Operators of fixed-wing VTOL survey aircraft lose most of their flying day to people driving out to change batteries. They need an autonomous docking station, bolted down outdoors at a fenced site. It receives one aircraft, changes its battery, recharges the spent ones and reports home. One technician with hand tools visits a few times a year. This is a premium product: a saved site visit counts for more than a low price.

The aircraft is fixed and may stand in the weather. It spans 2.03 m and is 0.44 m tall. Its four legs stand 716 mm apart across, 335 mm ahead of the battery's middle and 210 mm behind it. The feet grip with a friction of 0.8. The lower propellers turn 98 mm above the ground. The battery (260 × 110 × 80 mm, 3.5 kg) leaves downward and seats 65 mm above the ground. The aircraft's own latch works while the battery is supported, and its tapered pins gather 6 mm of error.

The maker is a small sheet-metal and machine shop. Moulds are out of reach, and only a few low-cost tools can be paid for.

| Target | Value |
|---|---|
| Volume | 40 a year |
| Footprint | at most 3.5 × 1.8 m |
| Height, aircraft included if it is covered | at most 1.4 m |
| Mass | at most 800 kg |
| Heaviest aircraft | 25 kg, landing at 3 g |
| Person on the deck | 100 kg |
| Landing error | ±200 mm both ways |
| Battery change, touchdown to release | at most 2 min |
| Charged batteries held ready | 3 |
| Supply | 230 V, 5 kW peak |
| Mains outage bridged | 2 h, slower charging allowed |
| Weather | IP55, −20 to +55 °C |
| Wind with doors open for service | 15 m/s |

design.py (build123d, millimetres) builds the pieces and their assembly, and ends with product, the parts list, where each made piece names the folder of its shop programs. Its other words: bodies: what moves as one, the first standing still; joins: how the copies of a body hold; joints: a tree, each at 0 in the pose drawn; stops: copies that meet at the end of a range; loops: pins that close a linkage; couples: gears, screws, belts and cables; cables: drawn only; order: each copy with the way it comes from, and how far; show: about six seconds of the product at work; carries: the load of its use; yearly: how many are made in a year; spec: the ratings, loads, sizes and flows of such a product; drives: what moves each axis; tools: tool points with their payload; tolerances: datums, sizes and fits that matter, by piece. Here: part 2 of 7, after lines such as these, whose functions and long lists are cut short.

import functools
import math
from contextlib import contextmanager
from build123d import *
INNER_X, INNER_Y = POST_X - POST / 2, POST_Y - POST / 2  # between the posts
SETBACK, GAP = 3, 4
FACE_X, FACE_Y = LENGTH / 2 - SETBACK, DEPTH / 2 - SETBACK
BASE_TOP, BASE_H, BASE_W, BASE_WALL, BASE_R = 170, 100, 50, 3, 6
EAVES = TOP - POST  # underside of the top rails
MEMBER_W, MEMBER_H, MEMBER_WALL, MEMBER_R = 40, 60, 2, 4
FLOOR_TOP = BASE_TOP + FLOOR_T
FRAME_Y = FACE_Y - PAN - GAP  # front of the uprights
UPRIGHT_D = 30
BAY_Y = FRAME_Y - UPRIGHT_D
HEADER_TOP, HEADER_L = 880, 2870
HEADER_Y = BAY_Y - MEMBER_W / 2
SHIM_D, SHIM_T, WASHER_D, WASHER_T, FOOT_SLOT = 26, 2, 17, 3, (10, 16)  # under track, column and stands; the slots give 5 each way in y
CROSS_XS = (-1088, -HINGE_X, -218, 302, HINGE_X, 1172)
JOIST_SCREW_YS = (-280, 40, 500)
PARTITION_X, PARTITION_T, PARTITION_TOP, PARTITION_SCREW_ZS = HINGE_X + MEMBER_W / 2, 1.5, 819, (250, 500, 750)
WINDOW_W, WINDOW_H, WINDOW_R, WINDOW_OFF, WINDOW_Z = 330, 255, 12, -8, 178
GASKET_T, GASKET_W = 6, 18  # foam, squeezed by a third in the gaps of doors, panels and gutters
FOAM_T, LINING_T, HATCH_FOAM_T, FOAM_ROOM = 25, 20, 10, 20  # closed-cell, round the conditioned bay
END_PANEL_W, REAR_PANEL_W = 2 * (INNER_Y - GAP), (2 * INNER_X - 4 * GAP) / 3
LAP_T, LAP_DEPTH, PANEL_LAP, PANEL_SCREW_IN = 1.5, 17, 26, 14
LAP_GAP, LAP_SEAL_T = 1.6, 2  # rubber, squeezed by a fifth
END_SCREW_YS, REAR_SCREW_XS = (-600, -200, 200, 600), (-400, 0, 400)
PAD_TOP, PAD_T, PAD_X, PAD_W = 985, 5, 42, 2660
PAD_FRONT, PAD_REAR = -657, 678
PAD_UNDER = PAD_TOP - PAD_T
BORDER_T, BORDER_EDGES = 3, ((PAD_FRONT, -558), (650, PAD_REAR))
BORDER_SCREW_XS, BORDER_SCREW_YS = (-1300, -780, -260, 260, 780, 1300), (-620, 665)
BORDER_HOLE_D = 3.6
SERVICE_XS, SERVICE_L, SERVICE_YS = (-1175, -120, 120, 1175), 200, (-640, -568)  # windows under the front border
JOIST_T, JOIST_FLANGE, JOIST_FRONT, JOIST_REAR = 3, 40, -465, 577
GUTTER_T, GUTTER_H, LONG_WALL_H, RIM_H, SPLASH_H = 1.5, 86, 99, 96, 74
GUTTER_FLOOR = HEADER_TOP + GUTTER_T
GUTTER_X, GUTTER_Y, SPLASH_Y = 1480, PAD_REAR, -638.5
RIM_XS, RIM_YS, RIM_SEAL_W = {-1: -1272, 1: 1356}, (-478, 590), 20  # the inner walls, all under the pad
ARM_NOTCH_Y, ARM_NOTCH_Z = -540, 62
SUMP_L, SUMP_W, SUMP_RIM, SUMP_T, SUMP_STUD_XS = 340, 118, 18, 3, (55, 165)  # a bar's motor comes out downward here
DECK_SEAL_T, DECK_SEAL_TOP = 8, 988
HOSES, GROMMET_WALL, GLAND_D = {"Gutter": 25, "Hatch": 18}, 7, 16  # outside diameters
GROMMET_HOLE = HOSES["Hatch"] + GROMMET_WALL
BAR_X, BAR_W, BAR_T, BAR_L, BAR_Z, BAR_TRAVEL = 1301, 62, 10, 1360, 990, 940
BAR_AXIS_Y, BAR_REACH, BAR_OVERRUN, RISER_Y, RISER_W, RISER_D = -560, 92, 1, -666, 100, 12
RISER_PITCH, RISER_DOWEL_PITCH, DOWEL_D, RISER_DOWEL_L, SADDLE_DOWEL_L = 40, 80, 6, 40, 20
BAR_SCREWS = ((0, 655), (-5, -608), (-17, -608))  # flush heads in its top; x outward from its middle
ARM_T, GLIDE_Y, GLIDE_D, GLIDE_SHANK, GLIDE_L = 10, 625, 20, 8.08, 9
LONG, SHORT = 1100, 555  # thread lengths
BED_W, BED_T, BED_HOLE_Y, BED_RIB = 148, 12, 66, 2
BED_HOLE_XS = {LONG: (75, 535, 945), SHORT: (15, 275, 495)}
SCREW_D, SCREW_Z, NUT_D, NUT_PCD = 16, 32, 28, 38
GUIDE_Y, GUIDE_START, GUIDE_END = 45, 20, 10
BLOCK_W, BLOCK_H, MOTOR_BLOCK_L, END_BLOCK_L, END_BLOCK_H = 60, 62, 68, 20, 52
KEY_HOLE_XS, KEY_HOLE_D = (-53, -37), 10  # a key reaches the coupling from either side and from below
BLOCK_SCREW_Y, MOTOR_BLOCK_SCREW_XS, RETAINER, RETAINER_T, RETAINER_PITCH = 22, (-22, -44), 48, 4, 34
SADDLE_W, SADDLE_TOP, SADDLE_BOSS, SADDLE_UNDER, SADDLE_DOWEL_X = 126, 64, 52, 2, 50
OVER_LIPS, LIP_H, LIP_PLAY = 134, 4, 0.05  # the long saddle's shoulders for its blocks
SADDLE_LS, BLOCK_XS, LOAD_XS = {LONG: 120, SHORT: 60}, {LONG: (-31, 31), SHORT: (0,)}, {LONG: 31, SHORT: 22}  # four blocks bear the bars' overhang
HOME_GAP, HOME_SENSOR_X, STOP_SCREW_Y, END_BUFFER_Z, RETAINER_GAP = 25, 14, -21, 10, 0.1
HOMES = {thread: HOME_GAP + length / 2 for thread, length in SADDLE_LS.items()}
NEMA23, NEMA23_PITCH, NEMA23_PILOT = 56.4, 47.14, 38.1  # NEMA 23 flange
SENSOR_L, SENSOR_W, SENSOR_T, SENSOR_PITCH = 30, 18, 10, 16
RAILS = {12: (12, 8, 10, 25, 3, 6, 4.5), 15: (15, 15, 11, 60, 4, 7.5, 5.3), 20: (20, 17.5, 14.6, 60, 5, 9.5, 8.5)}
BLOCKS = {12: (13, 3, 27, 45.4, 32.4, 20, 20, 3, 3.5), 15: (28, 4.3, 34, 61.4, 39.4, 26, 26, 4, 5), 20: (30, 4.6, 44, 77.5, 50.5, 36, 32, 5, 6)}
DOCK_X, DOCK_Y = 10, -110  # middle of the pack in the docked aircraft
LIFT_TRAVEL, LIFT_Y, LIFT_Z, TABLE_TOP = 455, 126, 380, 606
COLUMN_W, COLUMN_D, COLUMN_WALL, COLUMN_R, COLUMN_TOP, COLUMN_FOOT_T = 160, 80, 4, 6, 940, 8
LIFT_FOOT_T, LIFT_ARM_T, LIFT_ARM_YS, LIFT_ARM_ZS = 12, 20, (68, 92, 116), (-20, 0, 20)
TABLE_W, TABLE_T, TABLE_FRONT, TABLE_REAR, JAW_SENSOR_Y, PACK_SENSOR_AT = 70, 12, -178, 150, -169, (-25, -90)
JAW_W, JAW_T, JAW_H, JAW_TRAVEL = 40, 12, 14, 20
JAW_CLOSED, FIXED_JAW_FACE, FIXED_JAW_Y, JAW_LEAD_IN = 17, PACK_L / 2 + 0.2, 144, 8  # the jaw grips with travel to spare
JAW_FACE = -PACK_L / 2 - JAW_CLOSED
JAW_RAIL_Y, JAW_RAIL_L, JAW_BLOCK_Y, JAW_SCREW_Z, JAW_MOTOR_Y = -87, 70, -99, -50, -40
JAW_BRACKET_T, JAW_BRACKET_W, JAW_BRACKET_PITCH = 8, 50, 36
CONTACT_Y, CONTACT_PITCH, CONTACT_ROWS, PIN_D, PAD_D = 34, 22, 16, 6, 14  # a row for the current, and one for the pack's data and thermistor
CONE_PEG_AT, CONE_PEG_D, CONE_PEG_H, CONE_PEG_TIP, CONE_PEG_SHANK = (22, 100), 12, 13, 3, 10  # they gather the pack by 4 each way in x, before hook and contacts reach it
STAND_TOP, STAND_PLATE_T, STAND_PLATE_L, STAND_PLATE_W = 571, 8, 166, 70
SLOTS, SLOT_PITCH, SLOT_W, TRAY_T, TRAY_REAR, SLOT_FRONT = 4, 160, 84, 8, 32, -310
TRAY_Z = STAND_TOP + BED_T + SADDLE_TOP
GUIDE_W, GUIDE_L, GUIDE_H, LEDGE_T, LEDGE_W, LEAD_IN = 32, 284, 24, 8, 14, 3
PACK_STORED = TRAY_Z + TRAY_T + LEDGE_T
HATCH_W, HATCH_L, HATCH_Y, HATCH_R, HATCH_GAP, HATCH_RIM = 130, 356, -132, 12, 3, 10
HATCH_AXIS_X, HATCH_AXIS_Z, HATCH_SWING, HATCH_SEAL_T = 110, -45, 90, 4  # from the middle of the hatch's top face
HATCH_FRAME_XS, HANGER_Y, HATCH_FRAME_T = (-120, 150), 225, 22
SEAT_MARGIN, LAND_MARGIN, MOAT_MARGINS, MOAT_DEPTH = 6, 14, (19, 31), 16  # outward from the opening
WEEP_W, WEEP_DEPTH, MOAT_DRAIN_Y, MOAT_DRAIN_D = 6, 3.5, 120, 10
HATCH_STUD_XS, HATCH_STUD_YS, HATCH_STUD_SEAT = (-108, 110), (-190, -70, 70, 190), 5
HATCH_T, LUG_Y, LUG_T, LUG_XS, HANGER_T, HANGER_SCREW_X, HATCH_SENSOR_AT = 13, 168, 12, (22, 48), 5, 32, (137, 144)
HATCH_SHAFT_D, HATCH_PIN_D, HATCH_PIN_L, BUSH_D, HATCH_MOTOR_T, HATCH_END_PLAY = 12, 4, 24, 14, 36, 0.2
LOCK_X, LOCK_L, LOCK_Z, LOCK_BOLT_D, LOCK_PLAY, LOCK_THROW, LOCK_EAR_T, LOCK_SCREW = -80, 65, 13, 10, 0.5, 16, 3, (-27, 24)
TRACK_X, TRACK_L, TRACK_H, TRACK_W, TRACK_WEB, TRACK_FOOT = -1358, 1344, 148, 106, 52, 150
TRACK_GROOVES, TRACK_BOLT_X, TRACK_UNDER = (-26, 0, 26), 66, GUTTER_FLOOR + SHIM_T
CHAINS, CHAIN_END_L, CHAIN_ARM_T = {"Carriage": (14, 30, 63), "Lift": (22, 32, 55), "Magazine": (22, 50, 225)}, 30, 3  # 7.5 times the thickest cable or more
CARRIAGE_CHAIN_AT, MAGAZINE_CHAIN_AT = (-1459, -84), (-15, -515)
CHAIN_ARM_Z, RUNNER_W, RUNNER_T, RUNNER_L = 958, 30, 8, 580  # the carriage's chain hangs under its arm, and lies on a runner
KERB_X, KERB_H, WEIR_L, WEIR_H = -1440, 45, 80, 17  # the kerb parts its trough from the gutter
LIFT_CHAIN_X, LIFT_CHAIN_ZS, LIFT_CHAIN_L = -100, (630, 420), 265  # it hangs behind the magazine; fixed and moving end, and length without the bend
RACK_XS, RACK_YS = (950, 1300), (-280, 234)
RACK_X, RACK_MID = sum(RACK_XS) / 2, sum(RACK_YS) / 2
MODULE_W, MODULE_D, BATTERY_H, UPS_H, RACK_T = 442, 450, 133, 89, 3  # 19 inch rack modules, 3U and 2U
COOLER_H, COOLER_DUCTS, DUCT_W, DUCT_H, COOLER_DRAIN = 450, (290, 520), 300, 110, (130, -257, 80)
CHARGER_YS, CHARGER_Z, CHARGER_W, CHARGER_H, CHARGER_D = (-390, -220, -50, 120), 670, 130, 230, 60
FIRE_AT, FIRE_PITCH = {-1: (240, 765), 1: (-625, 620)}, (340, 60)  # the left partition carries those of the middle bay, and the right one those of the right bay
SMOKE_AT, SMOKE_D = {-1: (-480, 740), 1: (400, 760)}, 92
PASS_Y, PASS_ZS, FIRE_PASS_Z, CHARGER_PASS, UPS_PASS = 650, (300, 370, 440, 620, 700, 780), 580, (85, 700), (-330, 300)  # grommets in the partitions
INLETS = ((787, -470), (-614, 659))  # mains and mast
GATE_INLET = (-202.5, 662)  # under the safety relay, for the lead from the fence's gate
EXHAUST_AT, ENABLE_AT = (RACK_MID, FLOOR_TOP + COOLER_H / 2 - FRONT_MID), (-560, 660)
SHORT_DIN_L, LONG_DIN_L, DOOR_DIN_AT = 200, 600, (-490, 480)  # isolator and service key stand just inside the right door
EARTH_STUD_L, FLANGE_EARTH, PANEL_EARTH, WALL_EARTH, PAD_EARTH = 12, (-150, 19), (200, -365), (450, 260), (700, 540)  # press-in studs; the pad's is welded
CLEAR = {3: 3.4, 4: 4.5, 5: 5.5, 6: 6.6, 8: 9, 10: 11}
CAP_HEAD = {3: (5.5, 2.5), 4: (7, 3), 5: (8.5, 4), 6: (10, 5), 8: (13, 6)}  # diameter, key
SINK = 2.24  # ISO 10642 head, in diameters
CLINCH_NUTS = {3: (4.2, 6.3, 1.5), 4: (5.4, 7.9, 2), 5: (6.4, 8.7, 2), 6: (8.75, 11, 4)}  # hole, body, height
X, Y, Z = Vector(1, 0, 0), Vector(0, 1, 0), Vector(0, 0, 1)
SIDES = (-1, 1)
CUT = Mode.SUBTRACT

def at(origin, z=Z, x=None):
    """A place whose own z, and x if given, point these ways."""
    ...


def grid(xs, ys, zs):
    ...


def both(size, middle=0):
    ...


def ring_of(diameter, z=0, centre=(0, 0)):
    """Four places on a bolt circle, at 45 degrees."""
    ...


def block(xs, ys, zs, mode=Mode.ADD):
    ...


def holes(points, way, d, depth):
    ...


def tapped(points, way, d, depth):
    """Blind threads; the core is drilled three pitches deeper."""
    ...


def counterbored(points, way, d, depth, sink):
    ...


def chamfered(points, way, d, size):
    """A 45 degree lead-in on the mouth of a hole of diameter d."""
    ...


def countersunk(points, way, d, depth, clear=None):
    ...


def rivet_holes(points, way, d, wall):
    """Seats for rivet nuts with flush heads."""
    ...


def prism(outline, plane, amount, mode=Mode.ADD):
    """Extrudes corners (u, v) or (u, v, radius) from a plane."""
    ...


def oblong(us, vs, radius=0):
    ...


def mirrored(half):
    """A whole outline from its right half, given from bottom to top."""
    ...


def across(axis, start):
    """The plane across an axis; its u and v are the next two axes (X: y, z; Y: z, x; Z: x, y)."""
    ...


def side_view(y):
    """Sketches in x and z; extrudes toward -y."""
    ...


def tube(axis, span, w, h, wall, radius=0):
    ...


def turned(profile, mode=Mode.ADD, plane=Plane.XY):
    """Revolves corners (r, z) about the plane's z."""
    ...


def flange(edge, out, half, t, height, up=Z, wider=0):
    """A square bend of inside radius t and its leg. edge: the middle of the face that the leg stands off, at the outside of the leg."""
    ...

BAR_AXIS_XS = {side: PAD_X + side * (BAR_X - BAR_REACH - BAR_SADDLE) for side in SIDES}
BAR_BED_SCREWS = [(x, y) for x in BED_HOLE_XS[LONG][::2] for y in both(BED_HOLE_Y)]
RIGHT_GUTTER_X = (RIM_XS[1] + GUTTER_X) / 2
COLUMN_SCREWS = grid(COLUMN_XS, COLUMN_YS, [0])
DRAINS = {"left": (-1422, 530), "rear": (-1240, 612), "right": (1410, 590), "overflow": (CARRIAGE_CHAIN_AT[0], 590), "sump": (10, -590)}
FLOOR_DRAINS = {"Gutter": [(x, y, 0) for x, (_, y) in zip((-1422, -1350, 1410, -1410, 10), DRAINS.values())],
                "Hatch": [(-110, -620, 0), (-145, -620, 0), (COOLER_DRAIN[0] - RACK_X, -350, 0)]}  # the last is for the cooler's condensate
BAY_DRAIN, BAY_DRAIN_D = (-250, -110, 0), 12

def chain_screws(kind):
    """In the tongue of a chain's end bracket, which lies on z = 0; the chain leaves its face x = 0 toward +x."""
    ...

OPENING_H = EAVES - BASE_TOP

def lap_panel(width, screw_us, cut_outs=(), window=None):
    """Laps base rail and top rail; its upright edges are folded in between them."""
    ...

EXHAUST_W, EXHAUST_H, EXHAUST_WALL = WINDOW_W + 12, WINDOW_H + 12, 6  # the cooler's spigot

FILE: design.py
def make_exhaust_gasket():
    with BuildPart() as gasket:
        prism(oblong(both(EXHAUST_W / 2 + 4), both(EXHAUST_H / 2 + 4), 4), Plane.XY, GASKET_T)
        prism(oblong(both(WINDOW_W / 2 - 2), both(WINDOW_H / 2 - 2), 4), Plane.XY, GASKET_T, CUT)
    return gasket.part


def make_rear_panel():
    return lap_panel(REAR_PANEL_W, REAR_SCREW_XS)


def make_rear_insulation():
    with BuildPart() as foam:
        block(both(REAR_PANEL_W / 2 - 6), both(OPENING_H / 2), (0, FOAM_T))
        holes([(*PANEL_EARTH, 0)], Z, 30, FOAM_T)
    return foam.part


def make_bay_seal():
    with BuildPart() as seal:  # on a rear upright; the rear panel's insulation squeezes it by a quarter, and so shuts the conditioned bay from its neighbour
        block(both(MEMBER_W / 2), (FLOOR_TOP, EAVES), (0, LINING_T))
    return seal.part


def slab(us, vs, t, cut_outs=(), passes=(), small=()):
    """Foam with oblong cut-outs, and holes where a stud, grommet or hose passes, and small ones over nuts."""
    with BuildPart() as foam:
        block(us, vs, (0, t))
        for cut_out in cut_outs:
            block(*cut_out, (0, t), CUT)
        for points, d in ((passes, 2 * FOAM_ROOM), (small, FOAM_ROOM)):
            if points:
                holes([(u, v, 0) for u, v, *_ in points], Z, d, t)
    return foam.part


def make_floor_insulation():
    (right, y, _), (left, _, _), _ = FLOOR_DRAINS["Hatch"]  # under the floor's members, and hidden by the base rails
    return slab(both(RACK_XS[0] + MEMBER_W / 2), both(FACE_Y - BASE_W), LINING_T, [((left - FOAM_ROOM, right + FOAM_ROOM), both(FOAM_ROOM, y)), (both(FOAM_ROOM, INLETS[1][0]), (INLETS[1][1] - FOAM_ROOM, FACE_Y))],
                [INLETS[0], GATE_INLET, FLOOR_DRAINS["Gutter"][-1], BAY_DRAIN])


def make_panel_seal():
    with BuildPart() as seal:
        block(both(6), both(OPENING_H / 2), (0, GASKET_T))
    return seal.part


def lap_seal(width, screw_us):
    with BuildPart() as seal:
        block(both((width + GAP) / 2), both(PANEL_LAP - PANEL_SCREW_IN), (0, LAP_SEAL_T))
        holes(grid(screw_us, [0], [0]), Z, CLEAR[5], LAP_SEAL_T)
    return seal.part


def make_end_lap_seal():
    return lap_seal(END_PANEL_W, END_SCREW_YS)


def make_rear_lap_seal():
    return lap_seal(REAR_PANEL_W, REAR_SCREW_XS)


# Partitions: u is the cabinet's y (reversed on the left one), v its z, and the sheet's z points out of the middle bay
CHARGER_SCREWS = grid([0], both(CHARGER_H / 2 + 8), [0])
FIRE_SCREWS = grid(both(FIRE_PITCH[0] / 2), both(FIRE_PITCH[1] / 2), [0])
SMOKE_SCREWS = grid(both(38), [0], [0])
PARTITION_NUTS = {-1: [*[(FIRE_AT[-1][0] + u, FIRE_AT[-1][1] + v) for u, v, _ in FIRE_SCREWS], *[(SMOKE_AT[-1][0] + u, SMOKE_AT[-1][1]) for u, _, _ in SMOKE_SCREWS]],
                  1: [*[(y, CHARGER_Z + v) for y in CHARGER_YS for _, v, _ in CHARGER_SCREWS], *[(FIRE_AT[1][0] + v, FIRE_AT[1][1] + u) for u, v, _ in FIRE_SCREWS],
                      *[(SMOKE_AT[1][0] + u, SMOKE_AT[1][1]) for u, _, _ in SMOKE_SCREWS]]}
DOOR_DIN_NUTS = [(y, DOOR_DIN_AT[1]) for y in both(SHORT_DIN_L / 2 - 12, DOOR_DIN_AT[0])]
ENABLE_SCREWS = grid([0], both(68), [0])
ENABLE_NUTS = [(ENABLE_AT[0], ENABLE_AT[1] + v) for _, v, _ in ENABLE_SCREWS]


def partition(side, nuts, windows=()):
    zs = (FLOOR_TOP, PARTITION_TOP)
    with BuildPart() as wall:
        block(both(FRAME_Y - 2), (zs[0] + 2 * PARTITION_T, zs[1] - 2 * PARTITION_T), (0, PARTITION_T))
        for way, z in zip(SIDES, zs):
            flange((0, z, 0), Y * way, FRAME_Y - 2, PARTITION_T, 20)
        holes(grid(both(FRAME_Y - UPRIGHT_D / 2), PARTITION_SCREW_ZS, [0]), Z, CLEAR[5], PARTITION_T)
        holes([(side * y, z, 0) for y, z in PASSES[side]], Z, GROMMET_HOLE, PARTITION_T)
        holes([(side * y, z, 0) for y, z in nuts], Z, CLINCH_NUTS[4][0], PARTITION_T)
        holes([(side * WALL_EARTH[0], WALL_EARTH[1], 0)], Z, 5, PARTITION_T)  # press-in earth stud
        for z in windows:
            prism(oblong(both(DUCT_W / 2, side * RACK_MID), both(DUCT_H / 2, z), 10), Plane.XY, PARTITION_T, CUT)
    return wall.part


PASSES = {-1: [(PASS_Y, z) for z in PASS_ZS[2:]], 1: [*[(PASS_Y, z) for z in (*PASS_ZS, FIRE_PASS_Z)], *[(y + CHARGER_PASS[0], CHARGER_PASS[1]) for y in CHARGER_YS], UPS_PASS]}


def make_left_partition():
    return partition(-1, PARTITION_NUTS[-1], COOLER_DUCTS)


def make_right_partition():
    return partition(1, PARTITION_NUTS[1] + DOOR_DIN_NUTS + ENABLE_NUTS)


def lining(side, cut_outs, nuts=()):
    """On a partition's inner face, between the uprights; it closes the joints to floor and cross member. u is the cabinet's y, and v its z."""
    notches = [((PASS_Y - FOAM_ROOM, BAY_Y), both(FOAM_ROOM, z)) for y, z in PASSES[side] if y == PASS_Y]
    return slab(both(BAY_Y), (FLOOR_TOP, HEADER_TOP - MEMBER_H), LINING_T, cut_outs + notches, [WALL_EARTH, *[point for point in PASSES[side] if point[0] != PASS_Y]], nuts)


def make_left_lining():
    (fire_y, fire_z), (smoke_y, smoke_z) = FIRE_AT[-1], SMOKE_AT[-1]
    tray_end = ((smoke_y, TRAY_REAR + FOAM_ROOM / 2), (TRAY_Z - FOAM_ROOM / 2, PACK_STORED + GUIDE_H + FOAM_ROOM / 2))  # the magazine comes in here at the end of its travel
    return lining(-1, [(both(FIRE_PITCH[0] / 2 + FOAM_ROOM, fire_y), (fire_z - 50, HEADER_TOP)), (both(SMOKE_D / 2 + 4, smoke_y), both(SMOKE_D / 2 + 4, smoke_z)), tray_end,
                       *[(both(DUCT_W / 2, RACK_MID), both(DUCT_H / 2, z)) for z in COOLER_DUCTS]])


def make_right_lining():
    (din_y, din_z), (enable_y, enable_z) = DOOR_DIN_AT, ENABLE_AT
    front = din_y - SHORT_DIN_L / 2 - FOAM_ROOM
    return lining(1, [((front, din_y + SHORT_DIN_L / 2 + 4), both(45, din_z)), (both(36, enable_y), both(80, enable_z))], PARTITION_NUTS[1])


RACK_MODULES = ((0, BATTERY_H), (2 * BATTERY_H, UPS_H))  # underside and height; the place between them stays free, and the rack's sides carry the UPS
MODULE_SCREW_X = 180
RACK_SIDE_SCREWS = [(x, z + h / 2) for z, h in RACK_MODULES for x in both(MODULE_SCREW_X)]
RACK_FOOT = (RACK_YS[1] - RACK_YS[0] - MODULE_W) / 2 - RACK_T


def make_rack_side():
    with BuildPart() as side:
        block((2 * RACK_T, sum(RACK_MODULES[-1])), both(MODULE_D / 2 - 10), (0, RACK_T))
        flange((0, 0, 0), -X, MODULE_D / 2 - 10, RACK_T, RACK_FOOT + RACK_T + 14)
        holes([(z, x, 0) for x, z in RACK_SIDE_SCREWS], Z, CLEAR[6], RACK_T)
        holes(grid([0], [x - RACK_X for x in RACK_XS], [RACK_FOOT + RACK_T]), X, CLEAR[6], RACK_T)
    return side.part


# ---------------------------------------------------------------- deck

# The gutters are one welded tray round the edge of the pad
TAIL_BORES = {kind: d - 8 for kind, d in HOSES.items()}
CHAIN_LIES = CHAIN_ARM_Z - CHAINS["Carriage"][0] - 2 * CHAINS["Carriage"][2]
TROUGH_DROP = HEADER_TOP - (CHAIN_LIES - RUNNER_T - GUTTER_T)
CARRIAGE_LEADS = ((8, 0), (6, -8), (5, 8))  # motor, sensor hub and sensing edge: diameter, and place in the chain
CARRIAGE_GLANDS = [(CARRIAGE_CHAIN_AT[0], CARRIAGE_CHAIN_AT[1] + 170 + 40 * k, 0) for k in range(len(CARRIAGE_LEADS))]
BAR_SCREW_Z = GUTTER_T + BED_T + SCREW_Z
BAR_GLANDS = {side: [(PAD_X + side * x, RIM_YS[0], z) for x, z in ((165, BAR_SCREW_Z), (95, 22))] for side in SIDES}  # motor, sensor
SUMP_STUDS = {side: grid([PAD_X + side * x for x in SUMP_STUD_XS], both((SUMP_W + SUMP_RIM) / 2, BAR_AXIS_Y), [0]) for side in SIDES}
FLOOR_EDGES = {side: x + side * 2 * GUTTER_T for side, x in RIM_XS.items()}  # where the side gutters' floors end
GUTTER_HALF = GUTTER_Y - GUTTER_T


def side_gutter(side, edge, screws, drain):
    """Its inner wall stops short at both ends, where the other gutters run in."""
    rim = RIM_XS[side]
    block((FLOOR_EDGES[side], edge), both(GUTTER_HALF), (0, GUTTER_T))
    flange((rim, (SPLASH_Y + RIM_YS[1]) / 2, 0), X * -side, (RIM_YS[1] - SPLASH_Y) / 2, GUTTER_T, RIM_H)
    block(both(GUTTER_T, rim), (SPLASH_Y, ARM_NOTCH_Y), (ARM_NOTCH_Z, RIM_H), CUT)  # the bar's arm passes here
    holes(grid(screws, both(HEADER_Y), [0]), Z, CLEAR[6], GUTTER_T)
    holes([(*drain, 0)], Z, TAIL_BORES["Gutter"], GUTTER_T)


def make_left_gutter():
    with BuildPart() as gutter:
        side_gutter(-1, KERB_X + GUTTER_T, both(TRACK_BOLT_X, TRACK_X), DRAINS["left"])
    return gutter.part


def make_right_gutter():
    with BuildPart() as gutter:
        side_gutter(1, GUTTER_X - 2 * GUTTER_T, [RIGHT_GUTTER_X], DRAINS["right"])
        flange((GUTTER_X, 0, 0), X, GUTTER_HALF, GUTTER_T, GUTTER_H)
    return gutter.part


def make_chain_trough():
    with BuildPart() as trough:  # roofed by the left rail, and drained by itself
        block((2 * GUTTER_T - GUTTER_X, KERB_X), both(GUTTER_HALF), (0, GUTTER_T))
        flange((-GUTTER_X, 0, 0), -X, GUTTER_HALF, GUTTER_T, TROUGH_DROP + GUTTER_H)
        holes([(*DRAINS["overflow"], 0)], Z, TAIL_BORES["Gutter"], GUTTER_T)
        holes(CARRIAGE_GLANDS, Z, GLAND_D + 0.2, GUTTER_T)
    return trough.part


def make_kerb():
    with BuildPart() as kerb:  # if the gutters' drains are blocked, the tray overflows by its weir into the trough's drain, far below the seals
        block((KERB_X, KERB_X + GUTTER_T), both(GUTTER_HALF), (-TROUGH_DROP, KERB_H))
        block((KERB_X, KERB_X + GUTTER_T), both(WEIR_L / 2, DRAINS["overflow"][1]), (WEIR_H, KERB_H), CUT)
    return kerb.part


def make_chain_runner():
    with BuildPart() as runner:  # keeps the chain off the trough's floor
        block((-CHAIN_END_L - 6, RUNNER_L - CHAIN_END_L - 6), both(RUNNER_W / 2), (-RUNNER_T, 0))
        holes(chain_screws("Carriage"), -Z, 4, RUNNER_T)
    return runner.part


def gutter_end(side, under):
    """As high as the long walls, and lower under the side rail."""
    edge, step, outer = FLOOR_EDGES[side], side * INNER_X, side * GUTTER_X
    with BuildPart() as plate:
        prism([(edge, 0), *under, (outer, GUTTER_H), (step, GUTTER_H), (step, LONG_WALL_H), (edge, LONG_WALL_H)], side_view(GUTTER_T / 2), GUTTER_T)
    return plate.part


def make_left_gutter_end():
    return gutter_end(-1, [(KERB_X + GUTTER_T, 0), (KERB_X + GUTTER_T, -TROUGH_DROP), (-GUTTER_X, -TROUGH_DROP)])


def make_right_gutter_end():
    return gutter_end(1, [(GUTTER_X, 0)])


def long_wall(end, y, way, height):
    """From the seam in the middle of the pad to one end."""
    flange(((PAD_X + end) / 2, y, 0), Y * way, abs(end - PAD_X) / 2, GUTTER_T, height)


def bar_gutter(side):
    """The pad sheds into the strip before the splash wall; the bars' axes stand behind it, roofed by the pad."""
    with BuildPart() as trough:
        block((PAD_X, FLOOR_EDGES[side]), (2 * GUTTER_T - GUTTER_Y, SPLASH_Y), (0, GUTTER_T))
        block((PAD_X, RIM_XS[side]), (SPLASH_Y, RIM_YS[0] - 2 * GUTTER_T), (0, GUTTER_T))
        long_wall(FLOOR_EDGES[side], -GUTTER_Y, -1, LONG_WALL_H)
        long_wall(RIM_XS[side], RIM_YS[0], 1, RIM_H)
        prism(oblong(both(SUMP_L / 2, PAD_X), both(SUMP_W / 2, BAR_AXIS_Y), 8), Plane.XY, GUTTER_T, CUT)
        holes([(BAR_AXIS_XS[side] + side * x, BAR_AXIS_Y + y, 0) for x, y in BAR_BED_SCREWS], Z, CLEAR[6], GUTTER_T)
        holes(BAR_GLANDS[side], -Y, GLAND_D + 0.2, GUTTER_T)
    return trough.part


def make_left_bar_gutter():
    return bar_gutter(-1)


def make_right_bar_gutter():
    return bar_gutter(1)


def make_splash_wall():
    with BuildPart() as wall:
        block(tuple(RIM_XS.values()), (SPLASH_Y, SPLASH_Y + GUTTER_T), (GUTTER_T, SPLASH_H))
    return wall.part


def rear_gutter(side, drain=None):
    with BuildPart() as trough:
        block((PAD_X, FLOOR_EDGES[side]), (RIM_YS[1] + 2 * GUTTER_T, GUTTER_Y - 2 * GUTTER_T), (0, GUTTER_T))
        long_wall(FLOOR_EDGES[side], RIM_YS[1], -1, RIM_H)
        long_wall(FLOOR_EDGES[side], GUTTER_Y, 1, LONG_WALL_H)
        if drain:
            holes([(*drain, 0)], Z, TAIL_BORES["Gutter"], GUTTER_T)
    return trough.part


def make_left_rear_gutter():
    return rear_gutter(-1, DRAINS["rear"])


def make_right_rear_gutter():
    return rear_gutter(1)


def sump_plate(t):
    prism(oblong(both(SUMP_L / 2 + SUMP_RIM, PAD_X), both(SUMP_W / 2 + SUMP_RIM, BAR_AXIS_Y), 6), Plane.XY, t)
    holes(SUMP_STUDS[-1] + SUMP_STUDS[1], Z, 7, t)


def make_sump_lid():
    with BuildPart() as lid:
        sump_plate(SUMP_T)
        holes([(*DRAINS["sump"], 0)], Z, TAIL_BORES["Gutter"], SUMP_T)
    return lid.part


def make_sump_gasket():
    with BuildPart() as gasket:
        sump_plate(LAP_SEAL_T)
        prism(oblong(both(SUMP_L / 2, PAD_X), both(SUMP_W / 2, BAR_AXIS_Y), 8), Plane.XY, LAP_SEAL_T, CUT)
    return gasket.part


def make_gutter_seal():
    near, rim, end = INNER_X, GUTTER_X - 9, GUTTER_Y - 9
    with BuildPart() as seal:  # under a side rail, on the gutter's outer wall and its ends
        block((near, GUTTER_X + 3), both(INNER_Y), (-GASKET_T, 0))
        block((near, rim), both(end), (-GASKET_T, 0), CUT)
    return seal.part


def make_long_rim_seal():
    with BuildPart() as seal:  # under the pad, on an inner wall
        block((RIM_XS[-1] - RIM_SEAL_W / 2, RIM_XS[1] + RIM_SEAL_W / 2), both(RIM_SEAL_W / 2), (-GASKET_T, 0))
    return seal.part


def make_short_rim_seal():
    with BuildPart() as seal:
        block(both(RIM_SEAL_W / 2), (RIM_YS[0] + RIM_SEAL_W / 2, RIM_YS[1] - RIM_SEAL_W / 2), (-GASKET_T, 0))
    return seal.part


def deck_seal():
    """On a long rail's inner face, unbroken over the uprights. The gutter's wall squeezes it, and its upper half stands over that wall and drips inside it."""
    with BuildPart() as seal:
        block(both(INNER_X), (EAVES - DECK_SEAL_TOP, 0), (0, DECK_SEAL_T))
    return seal.part


def make_front_deck_seal():
    return deck_seal()


def make_rear_deck_seal():
    return deck_seal()


JOIST_H = PAD_UNDER - HEADER_TOP
JOIST_WEB_X = 24  # from the cross member


def make_joist():
    middle, half = (JOIST_FRONT + JOIST_REAR) / 2, (JOIST_REAR - JOIST_FRONT) / 2
    with BuildPart() as joist:  # a Z section; the web lies on z = 0, x is its height
        block((2 * JOIST_T, JOIST_H - 2 * JOIST_T), both(half, middle), (0, JOIST_T))
        flange((0, middle, 0), -X, half, JOIST_T, JOIST_FLANGE)
        flange((JOIST_H, middle, JOIST_T), X, half, JOIST_T, JOIST_FLANGE, up=-Z)
        holes(grid([0], JOIST_SCREW_YS, [JOIST_WEB_X]), X, CLINCH_NUTS[6][0], JOIST_T)
    return joist.part


def make_joist_insulation():
    """Along a web, and on to the gutters' walls at both its ends."""
    return slab(RIM_YS, (0, JOIST_H - JOIST_T), LINING_T, [(both(FOAM_ROOM / 2, y), (0, FOAM_ROOM / 2)) for y in JOIST_SCREW_YS])


def roof_slab(k, cut_outs=()):
    """Under the pad, from the insulation of one joist to that of the next."""
    xs = (CROSS_XS[k] + JOIST_WEB_X + LINING_T, CROSS_XS[k + 1] + JOIST_WEB_X - JOIST_T - LINING_T)
    return slab(xs, (RIM_YS[0] + RIM_SEAL_W / 2, RIM_YS[1] - RIM_SEAL_W / 2), FOAM_T, cut_outs)


def make_left_roof_insulation():
    return roof_slab(1)


def make_middle_roof_insulation():
    return roof_slab(2, [((DOCK_X + LOCK_X - LOCK_L - 5, DOCK_X + HATCH_FRAME_XS[1] + FOAM_ROOM), (HATCH_Y - HATCH_SHAFT[1] - 5, LIFT_Y + FOAM_ROOM))])


def make_right_roof_insulation():
    return roof_slab(3, [(both(FOAM_ROOM, PAD_EARTH[0]), (PAD_EARTH[1] - FOAM_ROOM, RIM_YS[1]))])


def hatch_outline(margin, centre=(0, 0)):
    return oblong(both(HATCH_W / 2 + margin, centre[0]), both(HATCH_L / 2 + margin, centre[1]), HATCH_R + margin)


def make_pad():
    with BuildPart() as pad:
        block(both(PAD_W / 2), (PAD_FRONT, PAD_REAR), (0, PAD_T))
        prism(hatch_outline(MOAT_MARGINS[1], (DOCK_X - PAD_X, HATCH_Y)), Plane.XY, PAD_T, CUT)  # under the fuselage
        for x in SERVICE_XS:
            prism(oblong(both(SERVICE_L / 2, x), SERVICE_YS, 10), Plane.XY, PAD_T, CUT)
        holes(grid(BORDER_SCREW_XS, BORDER_SCREW_YS, [0]), Z, 3, PAD_T)
    return pad.part


def border(ys, screw_y):
    with BuildPart() as strip:
        block(both(PAD_W / 2), (ys[0] - screw_y, ys[1] - screw_y), (0, BORDER_T))
        countersunk(grid(BORDER_SCREW_XS, [0], [BORDER_T]), -Z, 3, BORDER_T, BORDER_HOLE_D)
    return strip.part


def make_front_border():
    return border(BORDER_EDGES[0], BORDER_SCREW_YS[0])


def make_rear_border():
    return border(BORDER_EDGES[1], BORDER_SCREW_YS[1])


# Hatch; the origin is the middle of the pad's top face there
HATCH_STEP = PAD_T + HATCH_SEAL_T * 0.7  # the rim meets the frame's land with the seal squeezed by 30 per cent
LUG_SCREWS = grid(LUG_XS, both(LUG_Y), [-HATCH_T])
LUG_H, LUG_BOSS, LUG_FINGER = 14, 12, 36
KEEPER_XS, KEEPER_W, KEEPER_H = (-HATCH_W / 2 - HATCH_RIM, -40), 30, HATCH_FRAME_T + LOCK_Z - LOCK_BOLT_D / 2 - LOCK_PLAY - HATCH_T
KEEPER_SCREWS = grid([-50], both(8), [-HATCH_T])

HATCH_STUDS = grid(HATCH_STUD_XS, HATCH_STUD_YS, [-PAD_T])
MOAT_DRAINS = grid([-HATCH_W / 2 - sum(MOAT_MARGINS) / 2], both(MOAT_DRAIN_Y), [-HATCH_FRAME_T])
WEEP_YS = (-MOAT_DRAIN_Y, 0, MOAT_DRAIN_Y)
HANGER_SCREW_XS, HANGER_SCREW_Z = both(HANGER_SCREW_X, HATCH_AXIS_X), -(PAD_T + HATCH_FRAME_T) / 2
LOCK_SCREWS = grid([LOCK_SCREW[0]], both(LOCK_SCREW[1]), [0])


def make_hatch_frame():
    """A drained moat stands between the deck and the opening, so that no water from the pad reaches it; the flap's joint weeps into the moat."""
    under = -HATCH_FRAME_T
    with BuildPart() as frame:
        prism(oblong(HATCH_FRAME_XS, both(HANGER_Y), 3), Plane.XY.offset(under), HATCH_FRAME_T - PAD_T)
        prism(hatch_outline(MOAT_MARGINS[1]), Plane.XY.offset(-MOAT_DEPTH), MOAT_DEPTH, CUT)
        prism(hatch_outline(MOAT_MARGINS[0]), Plane.XY.offset(-MOAT_DEPTH), MOAT_DEPTH)
        for margin, top in ((0, 0), (SEAT_MARGIN, -PAD_T), (LAND_MARGIN, -HATCH_STEP)):
            prism(hatch_outline(margin), Plane.XY.offset(under), top - under, CUT)
        for y in WEEP_YS:
            block(both(HATCH_W / 2 + MOAT_MARGINS[1]), both(WEEP_W / 2, y), (-WEEP_DEPTH, 0), CUT)
        holes(MOAT_DRAINS, Z, MOAT_DRAIN_D, HATCH_FRAME_T - MOAT_DEPTH)
        holes(HATCH_STUDS, -Z, 8.5, HATCH_STUD_SEAT)
        holes([(x, y, under) for x, y, _ in HATCH_STUDS], Z, 18, HATCH_FRAME_T - PAD_T - HATCH_STUD_SEAT)
        tapped([(LOCK_X + x, y, under) for x, y, _ in LOCK_SCREWS], Z, 5, 11)
        tapped(grid([HATCH_SENSOR_AT[0]], both(SENSOR_PITCH / 2, HATCH_SENSOR_AT[1]), [under]), Z, 3, 8)
        for side in SIDES:
            tapped(grid(HANGER_SCREW_XS, [side * HANGER_Y], [HANGER_SCREW_Z]), Y * -side, 5, 12)
    return frame.part


def make_hatch():
    with BuildPart() as flap:
        prism(hatch_outline(-HATCH_GAP), Plane.XY.offset(-HATCH_STEP), HATCH_STEP)
        prism(hatch_outline(HATCH_RIM), Plane.XY.offset(-HATCH_T), HATCH_T - HATCH_STEP)
        tapped(LUG_SCREWS + KEEPER_SCREWS, Z, 4, 7)
    return flap.part


def make_hatch_insulation():
    return slab(both(HATCH_W / 2), both(LUG_Y - LUG_T / 2 - 2), HATCH_FOAM_T, [((KEEPER_XS[0], KEEPER_XS[1] + 2), both(KEEPER_W / 2 + 2))])


def make_hatch_keeper():
    with BuildPart() as keeper:  # the lock's bolt goes under it
        prism(oblong(KEEPER_XS, both(KEEPER_W / 2), 2), Plane.XY.offset(-HATCH_T - KEEPER_H), KEEPER_H)
        holes(KEEPER_SCREWS, -Z, CLEAR[4], KEEPER_H)
    return keeper.part


def make_hatch_lug():
    x, z, seat, rim = HATCH_AXIS_X, HATCH_AXIS_Z, -HATCH_T, HATCH_W / 2 + HATCH_RIM
    stop = x - HATCH_FRAME_T - z  # the finger's face meets the frame when the flap hangs plumb
    outline = [(10, seat), (10, seat - LUG_H), (60, seat - LUG_H, 8), (x - LUG_BOSS, z - LUG_BOSS, 8), (x + LUG_BOSS - 2, z - LUG_BOSS, 5.5), (x + LUG_BOSS - 2, z - LUG_FINGER, 2),
               (stop, z - LUG_FINGER, 2), (stop, z - LUG_BOSS, 2), (x + LUG_BOSS, z + LUG_BOSS, 6), (x - LUG_BOSS, z + LUG_BOSS, 6), (rim, -HATCH_FRAME_T - 2, 5.5), (rim - 5, seat)]
    with BuildPart() as lug:
        prism(outline, side_view(LUG_T / 2), LUG_T)
        holes([(x, -LUG_T / 2, z)], Y, HATCH_SHAFT_D, LUG_T)  # reamed H7
        chamfered([(x, LUG_T / 2, z)], -Y, HATCH_SHAFT_D, 0.5)
        holes(grid(LUG_XS, [0], [seat - LUG_H]), Z, CLEAR[4], LUG_H)
        holes([(x, 0, z - LUG_BOSS)], Z, HATCH_PIN_D, 2 * LUG_BOSS)  # spring pin
    return lug.part


HATCH_SHAFT = (-HANGER_Y - HANGER_T - 6, HANGER_Y + HANGER_T + HATCH_MOTOR_T + 4)
HATCH_SHAFT_GROUND, HATCH_FLAT, HATCH_FLAT_ZS = HATCH_SHAFT_D - 0.02, 5, (HANGER_Y + HANGER_T, HATCH_SHAFT[1])  # the flat is for the gear motor


def make_hatch_shaft():
    with BuildPart() as shaft:
        (low, high), r = HATCH_SHAFT, HATCH_SHAFT_GROUND / 2
        turned([(0, low), (r - 0.5, low), (r, low + 0.5), (r, high - 0.5), (r - 0.5, high), (0, high)])
        block((HATCH_FLAT, 2 * r), both(r), HATCH_FLAT_ZS, CUT)
        holes(grid([0], [-r], both(LUG_Y)), Y, HATCH_PIN_D, 2 * r)
    return shaft.part


HATCH_SPACER_D, HATCH_SPACER_WALL, BUSH_FLANGE = 16, 1.5, 1


def make_hatch_spacer():
    with BuildPart() as spacer:  # between a lug and its bush; the two locate the flap along its shaft
        turned(oblong((HATCH_SPACER_D / 2 - HATCH_SPACER_WALL, HATCH_SPACER_D / 2), (0, HANGER_Y - BUSH_FLANGE - HATCH_END_PLAY - LUG_Y - LUG_T / 2)))
    return spacer.part


HATCH_MOTOR_PITCH = 34
HATCH_MOTOR_SCREWS = [(u, v) for u in both(HATCH_MOTOR_PITCH / 2) for v in both(HATCH_MOTOR_PITCH / 2)]
HANGER_SCREWS = grid(both(HANGER_SCREW_X), [HANGER_SCREW_Z - HATCH_AXIS_Z], [HANGER_T])


def make_hatch_hanger():
    top = -PAD_T - 1 - HATCH_AXIS_Z
    with BuildPart() as hanger:  # about the shaft; its inner face lies on z = 0
        prism(mirrored([(27, -27, 6), (HANGER_SCREW_X + 8, top - 18, 6), (HANGER_SCREW_X + 8, top, 3)]), Plane.XY, HANGER_T)
        holes([(0, 0, 0)], Z, BUSH_D, HANGER_T)  # reamed H7 for the bush
        holes([(u, v, 0) for u, v in HATCH_MOTOR_SCREWS], Z, CLEAR[4], HANGER_T)
        holes(HANGER_SCREWS, -Z, CLEAR[5], HANGER_T)
    return hanger.part


RISER_X = (BAR_W - RISER_W) / 2  # from the middle of the bar, outward
RISER_SCREW_XS, RISER_DOWEL_XS = both(RISER_PITCH / 2, RISER_X), both(RISER_DOWEL_PITCH / 2, RISER_X)


def make_bar():
    """Turned over for the other side."""
    edge, end, tab = BAR_W / 2, BAR_L / 2, RISER_X - RISER_W / 2
    with BuildPart() as bar:  # the tab for the riser lies behind the front rail
        prism([(tab, -end), (edge, -end), (edge, end), (-edge, end), (-edge, 55 - end, 20), (tab, 28 - end, 6)], Plane.XY.offset(-BAR_T / 2), BAR_T)
        holes(grid(RISER_SCREW_XS, [RISER_Y], [-BAR_T / 2]), Z, CLEAR[6], BAR_T)
        holes(grid(RISER_DOWEL_XS, [RISER_Y], [-BAR_T / 2]), Z, DOWEL_D, BAR_T)  # reamed H7
        holes([(0, GLIDE_Y, -BAR_T / 2)], Z, 8, BAR_T)  # reamed H7 for the glide
        holes([(x, y, -BAR_T / 2) for x, y in BAR_SCREWS], Z, 3, BAR_T)
        for side in SIDES:
            chamfered([(x, y, side * BAR_T / 2) for x, y in BAR_SCREWS], Z * -side, 3, (SINK - 1) * 3 / 2)
    return bar.part


def make_glide():
    with BuildPart() as glide:
        drop, head, shank = PAD_TOP - BAR_Z, GLIDE_D / 2, GLIDE_SHANK / 2
        turned([(0, drop), (head - 1, drop), (head, drop + 1), (head, 0), (shank, 0), (shank, GLIDE_L - 0.5), (shank - 0.5, GLIDE_L), (0, GLIDE_L)])
    return glide.part


BAR_BED_TOP = GUTTER_FLOOR + BED_T
RISER_H = BAR_Z - BAR_BED_TOP - SADDLE_TOP - ARM_T
LOAD_HOLES = {thread: grid(both(x), both(GUIDE_Y), [0]) for thread, x in LOAD_XS.items()}
SADDLE_DOWELS = [(x, 0) for x in both(SADDLE_DOWEL_X)]
ARM_DOWELS = [*SADDLE_DOWELS, *[(BAR_REACH + x, RISER_Y - BAR_AXIS_Y) for x in RISER_DOWEL_XS]]  # the dowels carry the bar's moment


def make_riser():
    with BuildPart() as riser:
        block(both(RISER_W / 2), both(RISER_D / 2), (0, RISER_H))
        holes(grid(both(RISER_PITCH / 2), [0], [0]), Z, CLEAR[6], RISER_H)
        holes(grid(both(RISER_DOWEL_PITCH / 2), [0], [0]), Z, DOWEL_D, RISER_H)  # reamed H7
    return riser.part


def make_bar_arm():
    """Turned over for the other side."""
    front, reach, half = RISER_Y - BAR_AXIS_Y - RISER_D / 2, BAR_REACH + BAR_W / 2, SADDLE_LS[LONG] / 2 + 2
    with BuildPart() as arm:
        prism([(-half, front, 4), (reach, front, 4), (reach, -GUIDE_Y, 4), (half, SADDLE_W / 2, 4), (-half, SADDLE_W / 2, 4)], Plane.XY.offset(-ARM_T / 2), ARM_T)
        holes([(x, y, -ARM_T / 2) for x, y, _ in LOAD_HOLES[LONG]], Z, CLEAR[6], ARM_T)
        holes(grid([BAR_REACH + x for x in RISER_SCREW_XS], [RISER_Y - BAR_AXIS_Y], [-ARM_T / 2]), Z, 6, ARM_T)
        holes([(x, y, -ARM_T / 2) for x, y in ARM_DOWELS], Z, DOWEL_D, ARM_T)  # reamed H7
    return arm.part


# ---------------------------------------------------------------- screw axis

def rail_holes(size, length):
    pitch = RAILS[size][3]
    count = int((length - size) // pitch) + 1
    return [(k - (count - 1) / 2) * pitch for k in range(count)]


def block_holes(size):
    top, _, _, _, _, along, over, _, _ = BLOCKS[size]
    return grid(both(along / 2), both(over / 2), [top])


def guide_length(thread):
    return thread - GUIDE_START - GUIDE_END


def guide_middle(thread):
    return GUIDE_START + guide_length(thread) / 2


def bed_section(stock=0):
    """The ribs locate the blocks inside and the rails outside; they and the seats are milled in one set-up."""
    rib, edge = BLOCK_W / 2 + 0.1 - stock, GUIDE_Y - RAILS[15][0] / 2 + stock
    return mirrored([(BED_W / 2, -BED_T, 1), (BED_W / 2, stock), (edge, stock), (edge, BED_RIB), (rib, BED_RIB), (rib, stock)])


def bed_screws(thread):
    return grid((*MOTOR_BLOCK_SCREW_XS, thread + END_BLOCK_L / 2), both(BLOCK_SCREW_Y), [-BED_T])


STOP_SCREW = (HOME_GAP - CAP_HEAD[6][0] / 2 - 0.3, STOP_SCREW_Y, 0)  # its head stops the saddle if the controller fails


def bed(thread):
    with BuildPart() as body:
        prism(bed_section(), across("X", -MOTOR_BLOCK_L), MOTOR_BLOCK_L + thread + END_BLOCK_L)
        holes(grid([guide_middle(thread) + x for x in rail_holes(15, guide_length(thread))], both(GUIDE_Y), [0]), -Z, 4, BED_T)
        holes(grid([HOME_SENSOR_X], both(SENSOR_PITCH / 2), [0]), -Z, 3, BED_T)  # the sensor sees the nut's flange
        holes([STOP_SCREW], -Z, 6, BED_T)
        holes(grid(KEY_HOLE_XS, [0], [0]), -Z, KEY_HOLE_D, BED_T)
        counterbored(grid(BED_HOLE_XS[thread], both(BED_HOLE_Y), [0]), -Z, 6, BED_T, 6.5)
        counterbored(bed_screws(thread), Z, 6, BED_T, 6.5)
    return body.part


def make_long_bed():
    return bed(LONG)


def make_short_bed():
    return bed(SHORT)


def about_screw(x, pitch):
    return grid([x], both(pitch / 2), both(pitch / 2, SCREW_Z))


def make_motor_block():
    with BuildPart() as housing:
        block((-MOTOR_BLOCK_L, -RETAINER_GAP), both(BLOCK_W / 2), (0, BLOCK_H))
        holes([(0, 0, SCREW_Z)], -X, 28, 16)  # H7; two 6001 bearings stand proud of the face, and the retainer clamps them
        chamfered([(-RETAINER_GAP, 0, SCREW_Z)], -X, 28, 0.5)
        holes([(0, 0, SCREW_Z)], -X, 24, MOTOR_BLOCK_L)
        holes([(-MOTOR_BLOCK_L, 0, SCREW_Z)], X, NEMA23_PILOT + 0.1, MOTOR_BLOCK_L - 20)
        chamfered([(-MOTOR_BLOCK_L, 0, SCREW_Z)], X, NEMA23_PILOT + 0.1, 0.5)
        holes(grid(KEY_HOLE_XS, [-BLOCK_W / 2], [SCREW_Z]), Y, KEY_HOLE_D, BLOCK_W)
        holes(grid(KEY_HOLE_XS, [0], [0]), Z, KEY_HOLE_D, BLOCK_H)
        tapped(about_screw(-RETAINER_GAP, RETAINER_PITCH), -X, 4, 10)
        tapped(about_screw(-MOTOR_BLOCK_L, NEMA23_PITCH), X, 5, 13)
        tapped(grid(MOTOR_BLOCK_SCREW_XS, both(BLOCK_SCREW_Y), [0]), Z, 6, 12)
    return housing.part


def make_retainer():
    with BuildPart() as plate:
        prism(oblong(both(RETAINER / 2), both(RETAINER / 2), 5), Plane.XY, RETAINER_T)
        holes([(0, 0, 0)], Z, 24, RETAINER_T)
        holes(grid(both(RETAINER_PITCH / 2), both(RETAINER_PITCH / 2), [0]), Z, CLEAR[4], RETAINER_T)
    return plate.part


def make_end_block():
    with BuildPart() as housing:
        block((0, END_BLOCK_L), both(BLOCK_W / 2), (0, END_BLOCK_H))
        holes([(0, 0, SCREW_Z)], X, 26, END_BLOCK_L)  # H7, the 6000 bearing floats
        chamfered([(0, 0, SCREW_Z)], X, 26, 0.5)
        tapped(grid([END_BLOCK_L / 2], both(BLOCK_SCREW_Y), [0]), Z, 6, 12)
        tapped([(0, 0, END_BUFFER_Z)], X, 4, 12)
        tapped(grid([END_BLOCK_L / 2], both(SENSOR_PITCH / 2), [END_BLOCK_H]), -Z, 3, 6.3)  # a bar's sensor
    return housing.part


NUT_SCREWS = {thread: about_screw(-length / 2, NUT_PCD * math.sqrt(0.5)) for thread, length in SADDLE_LS.items()}
BLOCK_PLACES = {thread: grid(xs, both(GUIDE_Y), [0]) for thread, xs in BLOCK_XS.items()}
SADDLE_SCREWS = {thread: [(x + u, y + v, SADDLE_TOP) for x, y, _ in places for u, v, _ in block_holes(15)] for thread, places in BLOCK_PLACES.items()}
SADDLE_SINK = 24.5
LIP_Y = GUIDE_Y + BLOCKS[15][2] / 2 + LIP_PLAY


def saddle(thread, dowels=(), lips=False):
    half = SADDLE_LS[thread] / 2
    with BuildPart() as body:
        block(both(half), both(SADDLE_W / 2), (BLOCKS[15][0], SADDLE_TOP))
        block(both(half), both(SADDLE_BOSS / 2), (SADDLE_UNDER, SADDLE_TOP))
        if lips:
            for side in SIDES:
                block(both(half), (side * LIP_Y, side * OVER_LIPS / 2), (BLOCKS[15][0] - LIP_H, SADDLE_TOP))
        holes([(-half, 0, SCREW_Z)], X, SCREW_D + 2, 2 * half)
        holes([(-half, 0, SCREW_Z)], X, NUT_D + 0.05, SADDLE_LS[SHORT])
        chamfered([(-half, 0, SCREW_Z)], X, NUT_D + 0.05, 0.5)
        tapped(NUT_SCREWS[thread], X, 5, 12)
        counterbored(SADDLE_SCREWS[thread], -Z, 4, SADDLE_TOP - BLOCKS[15][0], SADDLE_SINK)
        tapped([(x, y, SADDLE_TOP) for x, y, _ in LOAD_HOLES[thread]], -Z, 6, 15)
        if dowels:  # blind, and reamed H7; 6 of metal stay over the nut's bore
            holes([(x, y, SADDLE_TOP) for x, y in dowels], -Z, DOWEL_D, SADDLE_DOWEL_L / 2 + 0.5)
            holes([(x, y, SADDLE_TOP) for x, y in dowels], -Z, DOWEL_D - 0.2, SADDLE_DOWEL_L / 2 + 2)
    return body.part


def make_long_saddle():
    return saddle(LONG, SADDLE_DOWELS, lips=True)


def make_short_saddle():
    return saddle(SHORT)


# ---------------------------------------------------------------- battery exchanger

COLUMN_Y = LIFT_Y + BED_T + COLUMN_D / 2
SHIM_TOP = FLOOR_TOP + SHIM_T
COLUMN_BASE = SHIM_TOP + COLUMN_FOOT_T
COLUMN_NUTS = grid(both(BED_HOLE_Y), [-COLUMN_D / 2], [LIFT_Z + z - COLUMN_BASE for z in BED_HOLE_XS[SHORT]])


def make_column():
    with BuildPart() as column:
        tube("Z", (0, COLUMN_TOP - COLUMN_BASE), COLUMN_W, COLUMN_D, COLUMN_WALL, COLUMN_R)
        rivet_holes(COLUMN_NUTS, Y, 6, COLUMN_WALL)
    return column.part


def foot_slots(points, t):
    """Column and stands are plumbed by their shims and slid in these, until a pack on the table stands in the middle of its guides."""
    with BuildSketch() as slots:
        with Locations(*points):
            SlotOverall(FOOT_SLOT[1], FOOT_SLOT[0], rotation=90)
    extrude(slots.sketch, t, dir=Z, mode=CUT)


def make_column_foot():
    with BuildPart() as foot:
        prism(oblong(both(COLUMN_W / 2 + 15), both(COLUMN_D / 2 + 34), 8), Plane.XY, COLUMN_FOOT_T)
        foot_slots([(x - DOCK_X, y - COLUMN_Y) for x, y, _ in COLUMN_SCREWS], COLUMN_FOOT_T)
    return foot.part


LIFT_FOOT_Y = LIFT_Y - SADDLE_TOP - LIFT_FOOT_T
LIFT_CHAIN_ENDS = [at((LIFT_CHAIN_X, LIFT_FOOT_Y + CHAINS["Lift"][0] + 2 * CHAINS["Lift"][2], LIFT_CHAIN_ZS[0]), -Y, -Z), at((LIFT_CHAIN_X, LIFT_FOOT_Y, LIFT_CHAIN_ZS[1]), Y, -Z)]


def make_chain_lug():
    with BuildPart() as lug:  # on the column's side; the fixed end of the lift's chain lies on z = 0
        block((-CHAIN_END_L - 6, 0), (-CHAINS["Lift"][1] / 2 - 2, DOCK_X - COLUMN_W / 2 - LIFT_CHAIN_X), (-CHAIN_ARM_T, 0))
        holes(chain_screws("Lift"), -Z, 4, CHAIN_ARM_T)
    return lug.part


def make_lift_chain_arm():
    with BuildPart() as arm:  # under two of the lift foot's screws; the chain's moving end lies on z = 0
        middle, screws = LIFT_CHAIN_ZS[1] - LIFT_Z - HOMES[SHORT], LIFT_CHAIN_X - DOCK_X + GUIDE_Y
        prism(oblong(both(SADDLE_LS[SHORT] / 2, middle), (screws - 10, CHAINS["Lift"][1] / 2 + 2), 4), Plane.XY.offset(-CHAIN_ARM_T), CHAIN_ARM_T)
        holes(grid(both(LOAD_XS[SHORT], middle), [screws], [0]), -Z, CLEAR[6], CHAIN_ARM_T)
        holes(chain_screws("Lift"), -Z, 4, CHAIN_ARM_T)
    return arm.part


STAND_H = STAND_TOP - SHIM_TOP - 2 * STAND_PLATE_T


def make_stand():
    with BuildPart() as stand:
        tube("Z", (0, STAND_H), BASE_W, BASE_H, BASE_WALL, BASE_R)
    return stand.part


def stand_plate():
    prism(oblong(both(STAND_PLATE_W / 2), both(STAND_PLATE_L / 2), 8), Plane.XY, STAND_PLATE_T)
    holes([(0, 0, 0)], Z, 20, STAND_PLATE_T)  # vent


def make_stand_foot():
    with BuildPart() as plate:
        stand_plate()
        foot_slots([(0, y) for y in both(BED_HOLE_Y)], STAND_PLATE_T)
    return plate.part


def make_stand_head():
    with BuildPart() as plate:
        stand_plate()
        holes(grid([0], both(BED_HOLE_Y), [0]), Z, 6, STAND_PLATE_T)
    return plate.part


def make_lift_foot():
    with BuildPart() as foot:
        block(both(SADDLE_LS[SHORT] / 2), both(GUIDE_Y + 10), (0, LIFT_FOOT_T))
        holes(LOAD_HOLES[SHORT], Z, CLEAR[6], LIFT_FOOT_T)
        counterbored(grid(LIFT_ARM_ZS, [0], [0]), Z, 6, LIFT_FOOT_T, 6.5)
    return foot.part


# Table, arm and gripper: the origin is the middle of the pack's seat
ARM_REAR, ARM_MID = LIFT_FOOT_Y - DOCK_Y, LIFT_Z + HOMES[SHORT] - TABLE_TOP


def make_lift_arm():
    low, high = both(SADDLE_LS[SHORT] / 2, ARM_MID)
    outline = [(55, -TABLE_T), (55, -60, 20), (115, low, 20), (ARM_REAR, low), (ARM_REAR, high), (TABLE_REAR - 2, high, 8), (TABLE_REAR - 2, -TABLE_T)]
    with BuildPart() as arm:
        prism(outline, across("X", -LIFT_ARM_T / 2), LIFT_ARM_T)
        holes([(-LIFT_ARM_T / 2, 104, -72)], X, 36, LIFT_ARM_T)
        tapped(grid([0], LIFT_ARM_YS, [-TABLE_T]), -Z, 6, 16)
        tapped(grid([0], [ARM_REAR], [ARM_MID + z for z in LIFT_ARM_ZS]), -Y, 6, 16)
    return arm.part


FIXED_JAW_PITCH = 48
JAW_BRACKET_Y = JAW_MOTOR_Y - JAW_BRACKET_T / 2
CONTACT_W, CONTACT_L, CONTACT_SCREW_Y = 40, 36, 8
TABLE_PINS = grid(both(CONTACT_PITCH / 2), both(CONTACT_ROWS / 2, CONTACT_Y), [0])
CONE_PEGS = grid(CONE_PEG_AT[:1], both(CONE_PEG_AT[1]), [0])


def make_lift_table():
    with BuildPart() as table:
        block(both(TABLE_W / 2), (TABLE_FRONT, TABLE_REAR), (-TABLE_T, 0))
        prism(oblong(both(JAW_W / 2 + 6), (JAW_FACE - JAW_T - 0.2, JAW_FACE + JAW_TRAVEL + 0.2), 5.5), Plane.XY.offset(-TABLE_T), TABLE_T, CUT)
        prism(oblong(both(CONTACT_W / 2 + 0.2), both(CONTACT_L / 2 + 0.2, CONTACT_Y), 6), Plane.XY.offset(-LEDGE_T), LEDGE_T, CUT)
        holes([*TABLE_PINS, (*PACK_SENSOR_AT, 0)], -Z, 9, TABLE_T)
        holes(CONE_PEGS, -Z, DOWEL_D, TABLE_T)  # reamed H7
        holes(grid(both(SENSOR_PITCH / 2), [JAW_SENSOR_Y], [0]) + grid(PACK_SENSOR_AT[:1], both(SENSOR_PITCH / 2, PACK_SENSOR_AT[1]), [0]), -Z, 3, TABLE_T)
        holes(grid([0], both(CONTACT_SCREW_Y, CONTACT_Y), [0]), -Z, 3, TABLE_T)
        holes(grid([0], [JAW_RAIL_Y + y for y in rail_holes(12, JAW_RAIL_L)], [0]), -Z, 3, TABLE_T)
        holes(grid(both(FIXED_JAW_PITCH / 2), [FIXED_JAW_Y], [0]), -Z, 4, TABLE_T)
        counterbored(grid(both(JAW_BRACKET_PITCH / 2), [JAW_BRACKET_Y], [0]), -Z, 4, TABLE_T, 4.5)
        counterbored(grid([0], LIFT_ARM_YS, [0]), -Z, 6, TABLE_T, 6.5)
    return table.part


def make_contact_block():
    with BuildPart() as body:
        prism(oblong(both(CONTACT_W / 2), both(CONTACT_L / 2), 6), Plane.XY.offset(-LEDGE_T), LEDGE_T)
        holes(grid(both(CONTACT_PITCH / 2), both(CONTACT_ROWS / 2), [0]), -Z, PIN_D, LEDGE_T)
        counterbored(grid([0], both(CONTACT_SCREW_Y), [0]), -Z, 3, LEDGE_T, 4)
    return body.part


def make_fixed_jaw():
    with BuildPart() as jaw:
        block(both(TABLE_W / 2), (FIXED_JAW_FACE, TABLE_REAR), (0, JAW_H))
        chamfer(jaw.edges().group_by(Axis.Z)[-1].sort_by(Axis.Y)[0], JAW_LEAD_IN)
        counterbored(grid(both(FIXED_JAW_PITCH / 2), [FIXED_JAW_Y], [JAW_H]), -Z, 4, JAW_H, 4.5)
    return jaw.part


JAW_SEAT, JAW_ARM_T, JAW_LIP, JAW_NUT_PCD = -TABLE_T - BLOCKS[12][0], 8, 4, 16
JAW_SCREWS = [(y, JAW_BLOCK_Y + x, JAW_SEAT - JAW_ARM_T) for x, y, _ in block_holes(12)]
JAW_NUT_SCREWS = [(u, JAW_FACE - JAW_T, v) for u, v, _ in ring_of(JAW_NUT_PCD, centre=(0, JAW_SCREW_Z))]


HOOK_SCREWS = grid(both(JAW_W / 2 - 8), [JAW_FACE - JAW_T / 2], [JAW_H - JAW_LIP])


def make_jaw_hook():
    with BuildPart() as hook:  # reaches into the pack's groove
        prism(oblong(both(JAW_W / 2), (JAW_FACE - JAW_T, JAW_FACE + JAW_LIP), 2), across("Z", JAW_H - JAW_LIP), JAW_LIP)
        holes(HOOK_SCREWS, Z, CLEAR[3], JAW_LIP)
    return hook.part
